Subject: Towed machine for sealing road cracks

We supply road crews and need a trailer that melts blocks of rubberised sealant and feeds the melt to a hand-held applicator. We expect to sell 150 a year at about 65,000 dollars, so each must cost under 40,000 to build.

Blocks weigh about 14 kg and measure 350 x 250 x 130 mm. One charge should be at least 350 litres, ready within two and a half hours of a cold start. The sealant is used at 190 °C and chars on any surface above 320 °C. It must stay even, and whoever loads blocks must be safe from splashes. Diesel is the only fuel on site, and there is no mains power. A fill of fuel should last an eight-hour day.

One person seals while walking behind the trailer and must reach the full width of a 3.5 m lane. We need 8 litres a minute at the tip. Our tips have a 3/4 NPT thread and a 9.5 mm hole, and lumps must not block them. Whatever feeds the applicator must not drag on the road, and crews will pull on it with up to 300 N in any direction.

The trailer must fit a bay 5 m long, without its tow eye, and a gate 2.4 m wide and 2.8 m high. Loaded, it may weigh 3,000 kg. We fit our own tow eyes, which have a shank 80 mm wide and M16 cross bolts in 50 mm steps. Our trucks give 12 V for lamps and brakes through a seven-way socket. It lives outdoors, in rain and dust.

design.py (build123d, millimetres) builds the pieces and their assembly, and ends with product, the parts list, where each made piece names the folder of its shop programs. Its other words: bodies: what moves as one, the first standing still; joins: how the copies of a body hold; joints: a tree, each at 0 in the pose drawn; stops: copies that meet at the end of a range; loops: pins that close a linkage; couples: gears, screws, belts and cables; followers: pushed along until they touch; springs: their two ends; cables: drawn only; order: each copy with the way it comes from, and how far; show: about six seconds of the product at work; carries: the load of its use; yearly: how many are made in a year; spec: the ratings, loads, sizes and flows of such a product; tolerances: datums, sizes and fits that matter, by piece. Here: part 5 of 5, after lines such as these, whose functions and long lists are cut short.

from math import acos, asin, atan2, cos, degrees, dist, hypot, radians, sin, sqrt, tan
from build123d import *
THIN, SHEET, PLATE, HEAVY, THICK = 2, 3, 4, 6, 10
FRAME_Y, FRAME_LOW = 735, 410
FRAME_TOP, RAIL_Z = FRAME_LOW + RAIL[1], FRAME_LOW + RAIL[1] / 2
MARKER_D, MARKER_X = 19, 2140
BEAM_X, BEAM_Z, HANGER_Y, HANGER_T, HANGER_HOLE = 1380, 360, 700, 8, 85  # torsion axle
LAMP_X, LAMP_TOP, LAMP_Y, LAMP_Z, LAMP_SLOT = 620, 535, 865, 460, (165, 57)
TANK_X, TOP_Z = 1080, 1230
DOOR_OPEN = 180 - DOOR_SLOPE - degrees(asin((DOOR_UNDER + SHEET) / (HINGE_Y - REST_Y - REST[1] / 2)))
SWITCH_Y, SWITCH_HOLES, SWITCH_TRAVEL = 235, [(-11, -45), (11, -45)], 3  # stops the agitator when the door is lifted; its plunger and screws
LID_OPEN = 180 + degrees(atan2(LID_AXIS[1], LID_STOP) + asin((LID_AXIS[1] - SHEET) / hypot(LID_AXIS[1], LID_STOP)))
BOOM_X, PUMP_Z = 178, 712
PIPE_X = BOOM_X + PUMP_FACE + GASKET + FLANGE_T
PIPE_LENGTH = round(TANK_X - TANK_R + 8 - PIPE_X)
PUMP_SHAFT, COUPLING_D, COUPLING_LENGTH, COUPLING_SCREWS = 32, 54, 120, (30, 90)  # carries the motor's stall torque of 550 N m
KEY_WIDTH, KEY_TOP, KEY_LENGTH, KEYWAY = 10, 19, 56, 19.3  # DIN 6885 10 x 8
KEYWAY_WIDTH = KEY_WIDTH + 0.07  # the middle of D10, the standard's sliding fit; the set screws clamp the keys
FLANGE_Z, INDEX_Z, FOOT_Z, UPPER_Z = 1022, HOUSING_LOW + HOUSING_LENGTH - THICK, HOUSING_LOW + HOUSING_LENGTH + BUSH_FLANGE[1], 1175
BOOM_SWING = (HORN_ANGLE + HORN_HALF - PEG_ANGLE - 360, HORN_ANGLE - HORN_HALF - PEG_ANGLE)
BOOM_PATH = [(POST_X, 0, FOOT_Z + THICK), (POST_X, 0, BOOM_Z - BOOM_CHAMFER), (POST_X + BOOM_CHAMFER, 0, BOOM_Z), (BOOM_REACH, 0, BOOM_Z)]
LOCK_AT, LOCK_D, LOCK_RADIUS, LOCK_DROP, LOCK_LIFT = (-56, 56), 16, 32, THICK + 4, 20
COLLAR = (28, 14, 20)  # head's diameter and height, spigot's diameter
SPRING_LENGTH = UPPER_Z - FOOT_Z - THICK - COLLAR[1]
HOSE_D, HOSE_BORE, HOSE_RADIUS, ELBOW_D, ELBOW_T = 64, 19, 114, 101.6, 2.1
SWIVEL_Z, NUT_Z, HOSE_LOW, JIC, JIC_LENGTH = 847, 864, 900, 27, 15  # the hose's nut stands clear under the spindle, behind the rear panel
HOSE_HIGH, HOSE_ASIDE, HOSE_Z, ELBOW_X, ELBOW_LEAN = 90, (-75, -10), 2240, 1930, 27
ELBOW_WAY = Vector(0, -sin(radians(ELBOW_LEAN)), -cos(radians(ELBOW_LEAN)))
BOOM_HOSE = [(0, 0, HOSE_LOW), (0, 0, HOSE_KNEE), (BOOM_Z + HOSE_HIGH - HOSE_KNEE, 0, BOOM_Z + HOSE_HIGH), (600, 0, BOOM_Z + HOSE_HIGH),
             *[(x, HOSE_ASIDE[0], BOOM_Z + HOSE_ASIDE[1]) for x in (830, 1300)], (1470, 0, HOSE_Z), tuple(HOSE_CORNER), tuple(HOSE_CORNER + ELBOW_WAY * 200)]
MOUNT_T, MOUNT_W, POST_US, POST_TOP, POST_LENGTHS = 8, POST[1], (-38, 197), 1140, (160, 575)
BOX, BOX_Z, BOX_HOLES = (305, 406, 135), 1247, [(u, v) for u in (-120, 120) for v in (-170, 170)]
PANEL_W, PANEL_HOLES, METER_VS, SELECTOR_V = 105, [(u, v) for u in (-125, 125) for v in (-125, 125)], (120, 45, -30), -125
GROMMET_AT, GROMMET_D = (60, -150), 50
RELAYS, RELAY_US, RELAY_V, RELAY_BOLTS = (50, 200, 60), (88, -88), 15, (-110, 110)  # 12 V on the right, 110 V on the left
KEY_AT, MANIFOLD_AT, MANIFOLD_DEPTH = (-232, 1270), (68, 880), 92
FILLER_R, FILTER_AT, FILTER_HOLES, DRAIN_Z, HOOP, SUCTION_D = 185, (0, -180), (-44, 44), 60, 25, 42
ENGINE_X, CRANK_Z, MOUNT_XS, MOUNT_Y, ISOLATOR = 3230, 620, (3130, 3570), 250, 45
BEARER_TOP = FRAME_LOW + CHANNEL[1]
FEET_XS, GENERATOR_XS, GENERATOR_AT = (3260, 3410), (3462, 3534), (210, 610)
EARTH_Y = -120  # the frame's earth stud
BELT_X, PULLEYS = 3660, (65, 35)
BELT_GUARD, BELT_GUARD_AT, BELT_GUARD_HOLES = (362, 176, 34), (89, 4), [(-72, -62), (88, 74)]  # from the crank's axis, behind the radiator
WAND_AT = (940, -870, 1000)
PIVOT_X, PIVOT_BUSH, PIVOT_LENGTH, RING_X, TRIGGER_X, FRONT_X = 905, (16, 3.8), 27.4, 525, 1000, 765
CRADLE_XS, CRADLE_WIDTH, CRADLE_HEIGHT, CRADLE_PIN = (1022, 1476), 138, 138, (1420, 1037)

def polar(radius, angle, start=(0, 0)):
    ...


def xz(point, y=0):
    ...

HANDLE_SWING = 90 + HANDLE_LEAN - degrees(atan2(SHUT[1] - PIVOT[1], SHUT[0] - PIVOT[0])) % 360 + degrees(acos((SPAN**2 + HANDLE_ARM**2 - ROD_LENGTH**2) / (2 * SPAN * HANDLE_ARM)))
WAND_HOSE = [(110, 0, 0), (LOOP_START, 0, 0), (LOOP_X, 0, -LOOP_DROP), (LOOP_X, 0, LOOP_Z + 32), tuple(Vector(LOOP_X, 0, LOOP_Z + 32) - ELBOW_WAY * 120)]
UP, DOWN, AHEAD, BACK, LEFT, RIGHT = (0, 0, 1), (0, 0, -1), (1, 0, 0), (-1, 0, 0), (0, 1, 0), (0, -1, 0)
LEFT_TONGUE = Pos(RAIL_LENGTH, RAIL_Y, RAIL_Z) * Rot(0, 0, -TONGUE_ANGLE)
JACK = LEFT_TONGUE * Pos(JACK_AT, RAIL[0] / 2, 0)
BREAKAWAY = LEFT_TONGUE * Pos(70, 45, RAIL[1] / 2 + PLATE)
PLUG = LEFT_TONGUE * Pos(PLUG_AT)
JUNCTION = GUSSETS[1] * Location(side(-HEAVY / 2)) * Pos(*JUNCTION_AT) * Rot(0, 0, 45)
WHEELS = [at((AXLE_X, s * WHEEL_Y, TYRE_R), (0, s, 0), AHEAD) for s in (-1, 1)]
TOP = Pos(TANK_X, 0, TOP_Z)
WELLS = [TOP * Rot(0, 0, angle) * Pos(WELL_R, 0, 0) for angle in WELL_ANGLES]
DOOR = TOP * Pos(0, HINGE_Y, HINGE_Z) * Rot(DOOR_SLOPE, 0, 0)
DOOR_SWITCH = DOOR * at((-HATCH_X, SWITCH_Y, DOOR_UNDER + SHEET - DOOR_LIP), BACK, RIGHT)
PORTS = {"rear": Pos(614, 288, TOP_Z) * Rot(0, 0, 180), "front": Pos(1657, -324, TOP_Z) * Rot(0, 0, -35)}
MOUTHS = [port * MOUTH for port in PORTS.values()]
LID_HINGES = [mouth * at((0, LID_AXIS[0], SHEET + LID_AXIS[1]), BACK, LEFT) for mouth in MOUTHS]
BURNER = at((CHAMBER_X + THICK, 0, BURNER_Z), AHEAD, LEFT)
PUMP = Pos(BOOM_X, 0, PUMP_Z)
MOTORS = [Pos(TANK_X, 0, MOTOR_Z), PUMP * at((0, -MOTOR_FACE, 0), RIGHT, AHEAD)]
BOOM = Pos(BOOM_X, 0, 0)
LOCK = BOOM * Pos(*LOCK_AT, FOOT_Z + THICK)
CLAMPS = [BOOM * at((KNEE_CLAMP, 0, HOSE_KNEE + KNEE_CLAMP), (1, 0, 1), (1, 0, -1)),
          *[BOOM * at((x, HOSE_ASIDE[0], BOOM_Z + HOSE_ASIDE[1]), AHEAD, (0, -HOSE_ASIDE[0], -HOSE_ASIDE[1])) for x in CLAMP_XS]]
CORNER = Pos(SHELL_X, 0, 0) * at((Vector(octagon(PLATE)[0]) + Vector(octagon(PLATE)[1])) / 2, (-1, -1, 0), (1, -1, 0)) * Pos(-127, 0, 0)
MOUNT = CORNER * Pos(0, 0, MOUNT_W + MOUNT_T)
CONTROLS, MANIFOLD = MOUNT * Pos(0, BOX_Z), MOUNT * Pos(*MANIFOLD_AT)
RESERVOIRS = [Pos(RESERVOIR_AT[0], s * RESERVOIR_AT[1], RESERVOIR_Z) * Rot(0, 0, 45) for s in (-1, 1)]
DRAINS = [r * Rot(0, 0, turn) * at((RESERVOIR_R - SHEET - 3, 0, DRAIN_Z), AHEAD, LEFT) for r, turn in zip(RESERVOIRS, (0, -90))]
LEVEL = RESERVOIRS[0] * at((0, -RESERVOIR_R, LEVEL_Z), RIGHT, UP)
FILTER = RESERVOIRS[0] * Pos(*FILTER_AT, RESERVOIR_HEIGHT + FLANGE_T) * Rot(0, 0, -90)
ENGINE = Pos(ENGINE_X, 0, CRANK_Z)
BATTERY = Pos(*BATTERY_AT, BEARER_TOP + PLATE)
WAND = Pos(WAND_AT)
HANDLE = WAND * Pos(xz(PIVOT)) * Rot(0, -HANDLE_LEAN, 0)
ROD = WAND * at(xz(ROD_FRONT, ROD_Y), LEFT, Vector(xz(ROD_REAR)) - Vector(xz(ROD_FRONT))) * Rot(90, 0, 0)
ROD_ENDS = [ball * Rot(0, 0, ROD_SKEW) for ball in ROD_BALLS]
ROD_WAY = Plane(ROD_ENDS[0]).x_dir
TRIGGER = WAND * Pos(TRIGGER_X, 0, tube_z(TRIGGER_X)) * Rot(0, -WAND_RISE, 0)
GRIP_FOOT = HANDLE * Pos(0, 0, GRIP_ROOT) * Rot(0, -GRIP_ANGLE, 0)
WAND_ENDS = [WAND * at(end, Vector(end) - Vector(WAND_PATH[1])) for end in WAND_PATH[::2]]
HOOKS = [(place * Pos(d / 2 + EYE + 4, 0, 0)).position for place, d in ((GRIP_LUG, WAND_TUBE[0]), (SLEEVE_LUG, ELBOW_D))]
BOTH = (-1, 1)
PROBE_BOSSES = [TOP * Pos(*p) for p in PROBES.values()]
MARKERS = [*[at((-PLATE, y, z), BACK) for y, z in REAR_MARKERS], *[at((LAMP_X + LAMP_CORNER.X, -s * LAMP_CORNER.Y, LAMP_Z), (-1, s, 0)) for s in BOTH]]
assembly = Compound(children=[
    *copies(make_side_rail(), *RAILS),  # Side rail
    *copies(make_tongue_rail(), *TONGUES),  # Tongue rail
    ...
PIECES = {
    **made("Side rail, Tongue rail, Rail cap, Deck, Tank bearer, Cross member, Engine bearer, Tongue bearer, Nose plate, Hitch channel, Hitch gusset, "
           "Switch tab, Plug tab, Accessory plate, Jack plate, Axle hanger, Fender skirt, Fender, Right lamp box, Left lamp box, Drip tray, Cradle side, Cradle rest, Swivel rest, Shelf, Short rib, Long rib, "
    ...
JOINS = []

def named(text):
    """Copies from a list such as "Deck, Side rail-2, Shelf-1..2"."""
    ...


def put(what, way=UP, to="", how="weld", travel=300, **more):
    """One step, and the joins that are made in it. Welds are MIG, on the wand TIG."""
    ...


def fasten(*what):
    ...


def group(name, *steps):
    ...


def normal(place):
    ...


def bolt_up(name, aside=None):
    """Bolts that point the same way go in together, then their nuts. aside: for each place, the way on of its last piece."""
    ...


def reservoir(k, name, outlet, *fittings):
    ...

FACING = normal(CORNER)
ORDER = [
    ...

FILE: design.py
    *group("door", put("Door"), put("Hinge tube, Block holder", DOWN, "Door"), put("Door handle-1", BACK, "Door"), put("Door handle-2", AHEAD, "Door")), *put("@door"),
    *put("Hinge rod", BACK, travel=760), *put("Hinge clip-1..2", UP, "Hinge rod", "snap", 40),
    *[s for k in (1, 2) for s in group(f"lid {k}", put(f"Port lid-{k}"), put(f"Lid tube-{k}", normal(MOUTHS[k - 1]), f"Port lid-{k}")) + put(f"@lid {k}", normal(MOUTHS[k - 1]), travel=80)], *bolt_up("Lid"),
    # pump, cabinet and boom
    *put("Pump shim"), *put("Pump gasket", BACK), *put("Sealant pump, Pump shaft", BACK), *bolt_up("Pump flange", lambda p: [[0, 5 * p.Y, 0]]), *bolt_up("Pump foot"), *put("Riser, Riser tail"),
    *group("bracket", put("Motor bracket"), put("Bracket side-1", BACK, "Motor bracket"), put("Bracket side-2", AHEAD, "Motor bracket")),
    *put("@bracket", RIGHT), *bolt_up("Bracket"), *put("Coupling", RIGHT), *put("Pump motor, Pump motor shaft", RIGHT), *bolt_up("Pump motor", lambda p: [[(p.X - BOOM_X) / 2, 0, 0], [0, 0, 200]]), *put("Coupling set screw-1..2", UP, travel=80),
    *put("Right panel, Left panel", UP), *bolt_up("Cabinet foot"),
    *group("pivot", put("Cabinet top"), put("Pivot plate", UP, "Cabinet top"), put("Pivot housing", UP, "Pivot plate, Cabinet top"), put("Housing flange", UP, "Pivot housing"),
           put("Index tube", UP, "Housing flange"), put("Index plate", UP, "Index tube"),
           put("Pivot bush-1", UP, "Pivot housing", "press"), put("Pivot bush-2", DOWN, "Pivot housing", "press"), put("Grease nipple", BACK, travel=100)),
    *group("boom", put("Spindle"), put("Boom foot", UP, "Spindle"), put("Stop peg", DOWN, "Boom foot"), put("Boom collar", UP, "Spindle"), put("Boom tube", UP, "Boom foot, Boom collar"), put("Boom brace", RIGHT, "Boom tube, Boom collar"),
           put("Placard frame-1", RIGHT, "Boom brace"), put("Placard frame-2", LEFT, "Boom brace"), put("Knee clamp", (-1, 0, 1), "Boom tube"), put("Hose clamp-1..2", (0, *HOSE_ASIDE), "Boom tube"), put("Boom lug", AHEAD, "Boom tube"), put("Boom cap", AHEAD, "Boom tube", "press"),
           group("lock", put("Lock collar"), put("Lock spring")), put("@lock", BACK), put("Lock pin"), put("Lock set screw", BACK, travel=20)),
    *group("boom on pivot", put("@pivot"), put("@boom"), put("Shaft collar", DOWN, "Spindle", "clamp")), *put("@boom on pivot"), *bolt_up("Cabinet top", lambda p: [[0, -0.3 * p.Y, 0], [-450, 0, 0]]),
    *group("boom sleeve", put("Hose sleeve-1"), put("Sleeve ring", BACK, "Hose sleeve-1")), *put("@boom sleeve", BACK, travel=100), *bolt_up("Hanger"),
    *put("Hose end", travel=400), *put("Boom hose", UP, "Hose end", "crimp", in_place="threaded"),  # the hose comes with its ends crimped on
    *[step for k, clamp in enumerate(CLAMPS, 1) for step in put(f"Clamp cap-{k}", -Plane(clamp).x_dir, travel=60)], *bolt_up("Clamp"),
    *group("rear panel", put("Rear panel"), put("Manual case", BACK), bolt_up("Case")), *put("@rear panel", BACK), *bolt_up("Rear panel"),
    # controls
    *put("Control mount", FACING), *bolt_up("Mount"), *put("Manifold", FACING), *bolt_up("Manifold"), *put("Manifold cover", FACING), *bolt_up("Cover"), *put("Key switch", FACING, travel=60), *bolt_up("Key switch"),
    *put("Control box", FACING), *bolt_up("Control box"), *put("Grommet", FACING, "Control mount", "press"), *put("Control relays, Power relays", FACING), *bolt_up("Relay"),
    *put("Inner panel", FACING), *bolt_up("Inner panel"), *put("Controller-1..3, Selector", FACING, "Inner panel", "clamp"), *put("Control door", FACING),
    # engine group
    *reservoir(1, "Oil", "Suction fitting", put("Level gauge", normal(LEVEL), "Oil tank shell"), put("Filter pad", UP, "Oil tank lid"), put("Return filter"), bolt_up("Filter")), *reservoir(2, "Diesel", "Boss-7", put("Fuel filter", normal(DRAINS[1]))), *bolt_up("Reservoir"),
    *bolt_up("Earth"), *put("Isolator-1..4"), *put("Isolator nut-1..4", DOWN, travel=25), *put("Engine bed-1"),
    *group("generator", put("Engine bed-2"), put("Generator, Generator pulley"), bolt_up("Generator", lambda p: [[0, 150, 0]])), *put("@generator"), *put("Isolator nut-5..7", UP), *put("Isolator nut-8", UP, path=[[0, 0, 18], [0, 120, 0], [0, 0, 300]]), *put("Flex pipe", UP, "Exhaust pipe", "clamp"),

    *put("Engine, Crank pulley", UP, travel=600), *fasten("Engine", "Flex pipe", "clamp"), *bolt_up("Engine"), *put("Belt", in_place="wound"),
    *put("Belt guard", AHEAD, path=[[BELT_GUARD[2], 0, 0], [0, 0, 30], [0, 450, 0]]), *bolt_up("Belt guard", lambda p: [[0, 2.5 * p.Y, 0], [0, 0, 400]]),
    *put("Hydraulic pump", BACK, travel=40), *bolt_up("Hydraulic pump"), *put("Battery box"), *bolt_up("Battery box"), *put("Battery", UP, "Battery box", "rests"),
    *put("Battery fuse", UP, "Battery", "clamp"), *put("Battery lid"), *put("Battery strap", UP, "Battery lid", "tie", in_place="tied"),  # the strap is buckled through the tray's slots
    # wand
    *group("handle", put("Handle grip"), put("Handle cheek-1", RIGHT, "Handle grip"), put("Handle cheek-2", LEFT, "Handle grip"), put("Grip cap", normal(GRIP_FOOT), "Handle grip", "press")),
    *group("rod", put("Valve rod"), put("Rod nut-1", -ROD_WAY), put("Rod nut-2", ROD_WAY), put("Rod end-1, Rod ball-1", -ROD_WAY), put("Rod end-2, Rod ball-2", ROD_WAY)),
    *group("wand sleeve", put("Hose sleeve-2"), put("Sleeve lug", AHEAD, "Hose sleeve-2")),
    *group("wand", put("Wand tube"), put("Wand nose", BACK, "Wand tube"), put("Wand ring, Pivot tube", DOWN, "Wand tube"), put("Grip lug", (-1, 0, -1), "Wand tube"), put("Front handle", RIGHT, "Wand tube"),
           *[put(f"Wand cap-{k}", normal(end), "Wand tube", "press") for k, end in enumerate(WAND_ENDS, 1)],
           put("Hose swivel", AHEAD, travel=40), put("Valve, Valve lever", BACK), put("Tip", BACK), put("Lever washer", RIGHT), put("@rod", RIGHT, path=[[0, -4, 0], [-160, 0, 0], [0, -200, 0]]), bolt_up("Lever"),
           put("@handle", (1, 0, 1)), bolt_up("Handle"), put("Rod spacer-1..2", AHEAD, travel=60), bolt_up("Cheek"),
           put("Trigger switch, Trigger", DOWN), bolt_up("Trigger"), put("@wand sleeve", DOWN), put("Hose spring", RIGHT),
           put("Wand hose", UP, "Hose swivel", "crimp", in_place="threaded"), fasten("Hose sleeve-2", "Wand hose", "linked")),
    *put("@wand"), *put("Cradle pin", RIGHT),
]


# ---------------------------------------------------------------- motion

def point(place, *local):
    return list((place * Pos(*local or (0, 0, 0))).position)


def joint(name, kind, on, place, axis, reach=None, **more):
    return {"name": name, "type": kind, "on": on, "moves": name, "at": point(place), "axis": list(Vector(axis)), **({"range": list(reach)} if reach else {}), **more}


BODIES = {
    "frame": "Side rail-1",
    "right wheel": "Hub-1, Rim-1, Tyre-1, Wheel nut-1..6",
    "left wheel": "Hub-2, Rim-2, Tyre-2, Wheel nut-7..12",
    "jack": "Jack leg",
    "door": "Door, Hinge tube, Door handle-1..2, Block holder",
    "door switch": "Door switch plunger",
    "rear lid": "Port lid-1, Lid tube-1",
    "front lid": "Port lid-2, Lid tube-2",
    "agitator": "Agitator shaft, Arm hub-1..2, Arm bolt-1..2, Arm nut-1..2, Agitator arm-1..2, Paddle-1..2, Bearing ring, Bearing set screw, Agitator motor shaft, Agitator drive bolt, Agitator drive nut",
    "pump": "Pump shaft, Coupling, Pump motor shaft, Coupling set screw-1..2",
    "crank": "Crank pulley",
    "generator": "Generator pulley",
    "control door": "Control door",
    "boom": "Spindle, Shaft collar, Boom foot, Stop peg, Boom collar, Boom tube, Boom cap, Boom brace, Placard frame-1..2, Knee clamp, Hose clamp-1..2, Clamp cap-1..3, Clamp bolt-1..6, "
            "Boom lug, Sleeve ring, Hose sleeve-1, Hanger bolt, Hanger nut, Riser tail, Hose end, Boom hose, Lock spring",
    "lock": "Lock pin, Lock collar, Lock set screw",
    "cradle pin": "Cradle pin",
    "wand": "Wand tube, Wand nose, Wand ring, Pivot tube, Front handle, Grip lug, Valve, Hose swivel, Tip, Wand hose, Wand cap-1..2, Hose sleeve-2, Sleeve lug, Hose spring, Trigger switch, Trigger bolt, Trigger nut",
    "handle": "Handle cheek-1..2, Handle grip, Grip cap, Handle bolt, Handle nut, Rod spacer-1..2, Rod ball-2, Cheek bolt, Cheek nut",
    "rod": "Valve rod, Rod end-1..2, Rod nut-1..2",
    "valve": "Valve lever, Lever washer, Rod ball-1, Lever bolt, Lever nut",
    "trigger": "Trigger",
}
JOINTS = [
    joint("right wheel", "hinge", "frame", WHEELS[0], LEFT), joint("left wheel", "hinge", "frame", WHEELS[1], LEFT),
    joint("jack", "slide", "frame", JACK * Pos(0, 39.5, 0), UP, (-150, 224), holds_by=named("Jack, Jack leg")),  # below 0 the foot stays on the road and the tongue rises; crank and screw are drawn with the body
    joint("door", "hinge", "frame", DOOR, AHEAD, (0, DOOR_OPEN)),
    joint("door switch", "slide", "frame", DOOR_SWITCH * Pos(0, 0, 9), normal(DOOR), (-SWITCH_TRAVEL, SWITCH_TRAVEL)),
    *[joint(f"{name} lid", "hinge", "frame", hinge, normal(hinge), (0, LID_OPEN)) for name, hinge in zip(PORTS, LID_HINGES)],
    joint("agitator", "hinge", "frame", TOP, UP), joint("pump", "hinge", "frame", PUMP, LEFT),
    joint("crank", "hinge", "frame", ENGINE, AHEAD), joint("generator", "hinge", "frame", Pos(BELT_X, *GENERATOR_AT), AHEAD),
    joint("control door", "hinge", "frame", CONTROLS * Pos(-BOX[0] / 2 - 6, 0, BOX[2]), DOWN, (0, 110), holds_by=named("Control box, Control door")),  # held shut by its quarter-turn latch, which is drawn with the door
    joint("boom", "hinge", "frame", BOOM * Pos(0, 0, FOOT_Z), UP, BOOM_SWING, after={"lock": LOCK_LIFT}),
    joint("lock", "slide", "boom", LOCK, UP, (0, LOCK_LIFT)),  # the round pin is also free to turn
    joint("cradle pin", "slide", "frame", Pos(xz(CRADLE_PIN, WAND_AT[1])), RIGHT, (0, 160), comes_out=True),
    joint("wand", "slide", "frame", WAND * Pos(RING_X, 0, 0), UP, (0, 150), comes_out=True, holds_by="hand", after={"cradle pin": 160}),  # lifted out, then carried freely on its hose
    joint("handle", "hinge", "wand", HANDLE, LEFT, (0, HANDLE_SWING), holds_by=named("Valve, Valve lever")),
    joint("rod", "hinge", "handle", ROD_ENDS[1], LEFT),
    joint("valve", "hinge", "wand", WAND, LEFT),
    joint("trigger", "hinge", "wand", TRIGGER * Pos(15, 0, -31), RIGHT, (0, 8), holds_by="hand"),  # starts the pump; the switch's own spring returns it
]

# ---------------------------------------------------------------- hoses and leads

def line(d, *corners, finish="black rubber", body="frame"):
    """A hose or a cable of two cores or more that is clipped along the frame, with its corners rounded."""
    points, through = [Vector(*p) for p in corners], []
    for k, (a, b) in enumerate(zip(points, points[1:])):
        way, turn = (b - a).normalized(), min(3 * d, (b - a).length / 2.5)
        through += [[body, list(p), list(way)] for p in (a + way * turn * (k > 0), b - way * turn * (k < len(points) - 2))]
    return {"d": d, "finish": finish, "through": through}


UNDER = FRAME_LOW - 9
COIL_R, COIL_Z, COIL_PITCH, COIL_TURNS = 80, 800, 24, 3


def down_to(x, u, w):
    """From the controls down the shell's corner, and ahead under the frame to x."""
    foot = point(CORNER, u, UNDER, w)
    return [foot, (x, foot[1], UNDER)]


def from_box(k, start, *more):
    """The k-th lead through the control box's grommet, from the back of a controller or the foot of a relay unit."""
    u, v = polar(10, 24 * k, GROMMET_AT)
    return [point(CONTROLS, *p) for p in (*start, (u, v, 30), (u, v, -30))] + list(more)


def to_boom(d, k, start):
    """A silicone cord to the hose's end in the cabinet; its coil round the riser opens and closes with the boom's swing."""
    n = k - 11
    u, x, y, z, ahead = -90 - 10 * n, 214 - 10 * n, -175 + 10 * n, COIL_Z + COIL_PITCH * n / 3, BOOM_X + 125
    lead = line(d, *from_box(k, start, *[point(MOUNT, v, POST_TOP + 15 + 10 * n, -30) for v in (20, u)], point(CORNER, u, 580, 25), (x, -290, 570), (x, y, 570), (ahead, y, 570), (ahead, y, z), (ahead, -110, z)))
    lead["through"] += [["frame", point(BOOM, *polar(COIL_R, a), z + COIL_PITCH * a / 360), [*polar(1, a + 90), 0]] for a in range(0, 360 * COIL_TURNS, 90)]
    lead["through"] += [["boom", point(BOOM, *polar(HOSE_D / 2 - 6, 30 * n - 30), HOSE_LOW), list(UP)]]
    return lead


def port_at(u, v, w=16):
    return point(MANIFOLD, u - MANIFOLD_AT[0], v, w)


ON_TOP = TOP_Z + 40  # on stand-off clips, clear of the hot top
STARTER, EARTH = point(ENGINE, 90, 196, 25), point(ENGINE, 35, -165, 0)
POLES = [point(BATTERY, x, 55, 200) for x in (-75, 75)]
LAMP_BACKS = [point(m, 0, 0, -14) for m in MARKERS]
TAILS = [(LAMP_X + 35, s * LAMP_Y, LAMP_Z) for s in BOTH]
AMBERS = [(MARKER_X, s * (FRAME_Y - 14), RAIL_Z) for s in BOTH]
FUSE, STUD, GENERATOR_END = point(BATTERY, 35, 55, 200), (MOUNT_XS[0], EARTH_Y, BEARER_TOP + 6), (3490, *polar(70, 230, GENERATOR_AT))
RETURN_FOOT = point(CORNER, 12, 310, 45)
METERS = [[(0, v, PANEL_W + THIN - 80), (0, v, 15)] for v in METER_VS]
LOW_VOLTS, HEATERS = [[(u, RELAY_V - RELAYS[1] / 2, 30), (u, -120, 30)] for u in RELAY_US]

LINES = [
    # hydraulics: suction, two pressure lines, return, and a pair to each motor; tight corners at the ports are elbow fittings
    line(SUCTION_D, point(DRAINS[0], 0, 0, 75), point(DRAINS[0], 0, 0, 160), (3110, -170, CRANK_Z), (3110, -38, CRANK_Z)),
    line(17, port_at(40, -102), *down_to(3020, 40, 70), (3020, 0, UNDER), (3020, 0, CRANK_Z), (3040, 0, CRANK_Z)),
    line(17, port_at(65, -102), *down_to(3060, 65, 70), (3060, 0, UNDER), (3060, 0, CRANK_Z - 46)),
    line(24, port_at(12, -102), RETURN_FOOT, (2850, *RETURN_FOOT[1:]), (2850, -480, 310), (2850, -480, 620), point(RESERVOIRS[0], 260, -180, 110), point(FILTER, 0, 260, 36), point(FILTER, 0, 62, 36)),
    *[line(17, port_at(-39, v, 70), port_at(-110, v, 70), point(MOTORS[1], x, 100, 35), point(MOTORS[1], x, 54, 35)) for v, x in ((-40, -15), (-65, 15))],
    *[line(17, port_at(u, -8, 0), port_at(u, -8, -30), point(CORNER, u, ON_TOP, 26), (620, y - 300, ON_TOP), (620, y, ON_TOP), (TANK_X + x, y, ON_TOP), point(MOTORS[0], x, y, 35), point(MOTORS[0], x, 54, 35))
      for u, x, y in ((100, -15, 95), (120, 15, 115))],
    # diesel to the burner and the engine, and the engine's leak-off
    line(8, point(DRAINS[1], 0, 0, 145), (2860, 250, 600), (2430, -130, 600), point(BURNER, -130, 0, 240)),
    line(8, point(DRAINS[1], 0, 0, 145), (3000, 150, 720), (3200, -160, 860), point(ENGINE, 70, -150, 240)),
    line(6, point(DRAINS[1], 0, 25, 65), point(DRAINS[1], 0, 90, 145), (3200, -100, 900), point(ENGINE, 150, -100, 250)),
    # 12 V, on the control relays: battery, fused feed, engine harness, burner and the limit thermostat in series with it, valve coils, key switch, door switch, trigger
    line(10, POLES[1], point(BATTERY, 80, 55, 212), point(BATTERY, 80, 200, 212), (3190, 150, 720), (3250, 230, 680), (3320, 230, 645), STARTER, finish="red rubber"),
    line(10, POLES[0], point(BATTERY, -75, 55, 212), point(BATTERY, -75, 200, 212), (3265, -260, CRANK_Z), EARTH),
    line(7, *from_box(0, LOW_VOLTS, *down_to(2740, -10, 25), (3040, -370, UNDER), point(BATTERY, 5, 185, 212), point(BATTERY, 56, 150, 212), point(BATTERY, 56, 80, 212), FUSE), finish="red rubber"),
    line(9, *from_box(1, LOW_VOLTS, *down_to(2700, 20, 25), (2780, -70, UNDER), (3200, -70, UNDER), (3200, 190, UNDER), (3200, 190, 560), (3250, 220, 620), (3320, 220, 645), STARTER)),
    line(8, *from_box(2, LOW_VOLTS, *down_to(2300, 5, 25), (2410, -100, 560), point(BURNER, 0, 130, 230))),
    line(7, *from_box(3, LOW_VOLTS, point(CORNER, 10, ON_TOP, 20), (450, -300, ON_TOP), (450, 0, ON_TOP), point(PROBE_BOSSES[1], -50, -60, 105), point(PROBE_BOSSES[1], 0, -60, 105), point(PROBE_BOSSES[1], 0, -22, 105))),
    line(6, *from_box(4, LOW_VOLTS, point(MOUNT, 150, 1030, -30), point(MOUNT, 150, 700, -30), point(MOUNT, 150, 700, 50), port_at(150, -102, 50))),
    line(6, *from_box(5, LOW_VOLTS, point(MOUNT, 40, 1200, -30), point(MOUNT, -320, 1200, -30), point(MOUNT, -320, KEY_AT[1], 35), point(MOUNT, KEY_AT[0] - 36, KEY_AT[1], 35))),
    line(6, *from_box(6, LOW_VOLTS, point(CORNER, 70, ON_TOP, 20), (695, -420, ON_TOP), point(DOOR_SWITCH, 0, -45, 45), point(DOOR_SWITCH, 0, -45, 26))),
    to_boom(5, 12, LOW_VOLTS),
    # in the box: the three controllers, the selector and the power relays' coils
    *[line(4, *[point(CONTROLS, *p) for p in ((RELAY_US[0], v - 12, RELAYS[2] + 1.5), (RELAY_US[0], v - 12, 80), (46, v - 12, 80))]) for v in METER_VS],
    line(4, *[point(CONTROLS, *p) for p in ((RELAY_US[0], -70, RELAYS[2] + 1.5), (RELAY_US[0], -70, 80), (RELAY_US[0], SELECTOR_V, 80), (11, SELECTOR_V, 80))]),
    line(4, *[point(CONTROLS, u - s * RELAYS[0] / 2, 82, 40) for u, s in zip(RELAY_US, (1, -1))]),
    # sensors of oil, sealant and hose, each on its controller
    *[line(5, *from_box(7 + k, METERS[k], point(CORNER, 25 + 15 * k, ON_TOP, 20), (485 + 60 * k, -310, ON_TOP), point(boss, 0, 0, 70), point(boss, 0, 0, 44))) for k, boss in enumerate((PROBE_BOSSES[0], WELLS[0]))],
    to_boom(5, 13, METERS[2]),
    # 110 V, three cores with earth, on the power relays: generator, pump heater, hose heater
    line(8, *from_box(9, HEATERS, *down_to(2720, 35, 25), (2800, -90, UNDER - 12), (3490, -90, UNDER - 12), (3490, GENERATOR_END[1], UNDER - 12), GENERATOR_END)),
    line(8, *from_box(10, HEATERS, point(CORNER, 0, 1040, 25), point(CORNER, 0, 600, 25), (228, -290, 590), (228, -165, 590), (228, -150, 690), point(PUMP, 45, -62, -22))),
    to_boom(8, 11, HEATERS),
    # trigger, to its cores in the hose's cover
    line(5, point(TRIGGER, -30, 0, -35), point(WAND, 940, 0, 52), point(WAND, 800, 0, 48), point(WAND, 760, 0, HOSE_D / 2), body="wand"),
    # earth: engine and generator to the frame's stud
    line(8, EARTH, (3200, -190, 520), STUD, finish="green rubber"),
    line(5, (3460, *GENERATOR_END[1:]), (3460, GENERATOR_END[1], 430), (3220, 130, 430), (3200, 0, 480), STUD, finish="green rubber"),
    # road lamps, brakes and breakaway switch, from the junction box; the towing vehicle feeds it through the seven-way cord
    line(13, point(JUNCTION, -70, -28, 20), point(LEFT_TONGUE, 990, -45, 90), point(LEFT_TONGUE, 960, -45, -140), point(LEFT_TONGUE, 960, 130, -140), point(PLUG, 0, 70, 170), point(PLUG, 0, 0, 170), point(PLUG, 0, 0, 75)),
    line(6, FUSE, point(BATTERY, 66, 70, 212), point(BATTERY, 66, 160, 212), (3200, -395, 480), (3200, -395, UNDER), (3970, -120, UNDER), (3970, 120, UNDER), (3970, 120, 620), point(JUNCTION, -70, 28, 20), finish="red rubber"),
    line(8, point(JUNCTION, -70, 0, 20), (3980, 150, 600), (3980, 150, UNDER), (3190, 665, UNDER), (MARKER_X, 660, UNDER), (MARKER_X, 655, RAIL_Z), AMBERS[1]),
    line(6, point(JUNCTION, -70, 15, 20), point(LEFT_TONGUE, 880, -20, 82), point(BREAKAWAY, 120, -55, 4), point(BREAKAWAY, 60, -16, 12)),
    line(6, point(JUNCTION, -70, -15, 20), (3990, 135, 600), (3990, 135, UNDER), (3185, 650, UNDER), (1500, 650, UNDER), (BEAM_X + 32, 640, BEAM_Z)),
    *[line(6, amber, (MARKER_X, s * 660, RAIL_Z), (MARKER_X - 40, s * 660, UNDER), (670, s * 672, UNDER), (670, s * 800, UNDER), (685, s * LAMP_Y, LAMP_Z), tail) for s, amber, tail in zip(BOTH, AMBERS, TAILS)],
    *[line(4, tail, (LAMP_X + 60, s * 940, LAMP_Z), back) for s, tail, back in zip(BOTH, TAILS, LAMP_BACKS[3:])],
    *[line(6, tail, (680, s * 850, LAMP_Z), (660, s * 790, UNDER), (660, s * 660, UNDER - 16), (60, s * 660, UNDER), (60, s * 260, 450), back) for s, tail, back in zip(BOTH, TAILS, LAMP_BACKS[:3:2])],
    *[line(4, a, (40, a[1], a[2]), (40, b[1], b[2]), b) for a, b in zip(LAMP_BACKS[:2], LAMP_BACKS[1:])],
]

product = {
    "name": "Trailer-mounted hot sealant melter applicator",
    "yearly": 150,
    "pieces": PIECES,
    "bodies": {name: named(text) for name, text in BODIES.items()},
    "joins": JOINS,
    "joints": JOINTS,
    "stops": [{"joint": name, "at": value, "between": named(pair)} for name, value, pair in [
        ("door", 0, "Door, Hatch"), ("door", DOOR_OPEN, "Door, Door rest-1"), ("lock", 0, "Lock collar, Boom foot"), ("lock", LOCK_LIFT, "Lock collar, Boom collar"),
        ("handle", 0, "Valve lever, Valve"), ("handle", HANDLE_SWING, "Valve lever, Valve"), *[("boom", value, "Stop peg, Index plate") for value in BOOM_SWING],
        *[(f"{name} lid", value, f"Port lid-{k}, Port mouth-{k}") for k, name in enumerate(PORTS, 1) for value in (0, LID_OPEN)]]],
    "loops": [{"between": ["rod", "valve"], "at": point(ROD), "axis": list(LEFT)}],
    "followers": [{"joint": "door switch", "between": named("Door switch plunger, Door"), "toward": 1}],
    "couples": [{"follows": "generator", "drive": "crank", "between": named("Generator pulley, Crank pulley"), "belt": "Belt-1"}],
    "springs": [{"copy": "Lock spring-1", "from": ["lock", point(LOCK, 0, 0, COLLAR[1])], "to": ["boom", point(LOCK, 0, 0, COLLAR[1] + SPRING_LENGTH)]},
                {"copy": "Hose spring-1", "from": ["wand", point(WAND, *HOOKS[0])], "to": ["wand", point(WAND, *HOOKS[1])]}],  # the hose's loop sways on this spring, and is drawn fixed to the wand
    "cables": [{"d": HOSE_D, "finish": "#55585c rubber", "through": [["boom", point(BOOM, *BOOM_HOSE[-1]), list(ELBOW_WAY)], ["wand", point(WAND, *WAND_HOSE[-1]), list(ELBOW_WAY)]]}, *LINES],
    "carries": [{"on": ["Tank floor-1"], "newtons": 6800}, {"on": ["Boom lug-1"], "newtons": 300}],
    "spec": {
        "size": [4320, 2110, 2360], "volts": 12, "use": "vehicle, outdoor",
        "hot": {"Burner-1": 1000, "Jacket floor-1": 288, "Tank wall-1": 193},
        "loads": [{"joint": "agitator", "newton_metres": 380}, {"joint": "pump", "newton_metres": 550}, {"joint": "handle", "newtons": 200},
                  {"on": "Boom tube-1", "newtons": 300, "way": list(RIGHT), "at": point(BOOM, *BOOM_PATH[-1])}],
        "flows": [
            {"of": "hot bitumen sealant", "bar": 20, "in": point(PUMP, PIPE_X + PIPE_LENGTH - BOOM_X - 10, 0, 0), "out": point(BOOM, *(Vector(BOOM_HOSE[-1]) - ELBOW_WAY * 50)), "bore": 15},
            {"of": "hot bitumen sealant", "bar": 20, "in": point(WAND, *(Vector(WAND_HOSE[-1]) + ELBOW_WAY * 50)), "out": point(WAND, -100, 0, 0), "open": {"handle": 0}, "shut": {"handle": HANDLE_SWING}, "bore": 15},
        ],
    },
    "tolerances": {"Coupling": {"general": "ISO 2768-mK", "datums": [[-PUMP_SHAFT / 2, 0, COUPLING_LENGTH / 2], [0, PUMP_SHAFT / 2 + 5, 0]],
                                "features": [{"at": [KEYWAY - 2, s * KEYWAY_WIDTH / 2, COUPLING_LENGTH / 2], "place": 0.015} for s in BOTH]}},
    "order": ORDER,
    "show": [
        {"light": True, "seconds": 0.3},
        {"move": {"door": DOOR_OPEN, "crank": 720}, "seconds": 1.2},
        {"move": {"door": 0, "crank": 1440, "lock": LOCK_LIFT, "cradle pin": 160}, "seconds": 1.2},
        {"move": {"boom": -45, "wand": 150, "handle": HANDLE_SWING, "agitator": 360, "crank": 2160}, "seconds": 1.7},
        {"move": {"lock": LOCK_DROP, "handle": 0, "trigger": 8, "pump": 360, "agitator": 720, "crank": 2880}, "seconds": 1.6},
    ],
}
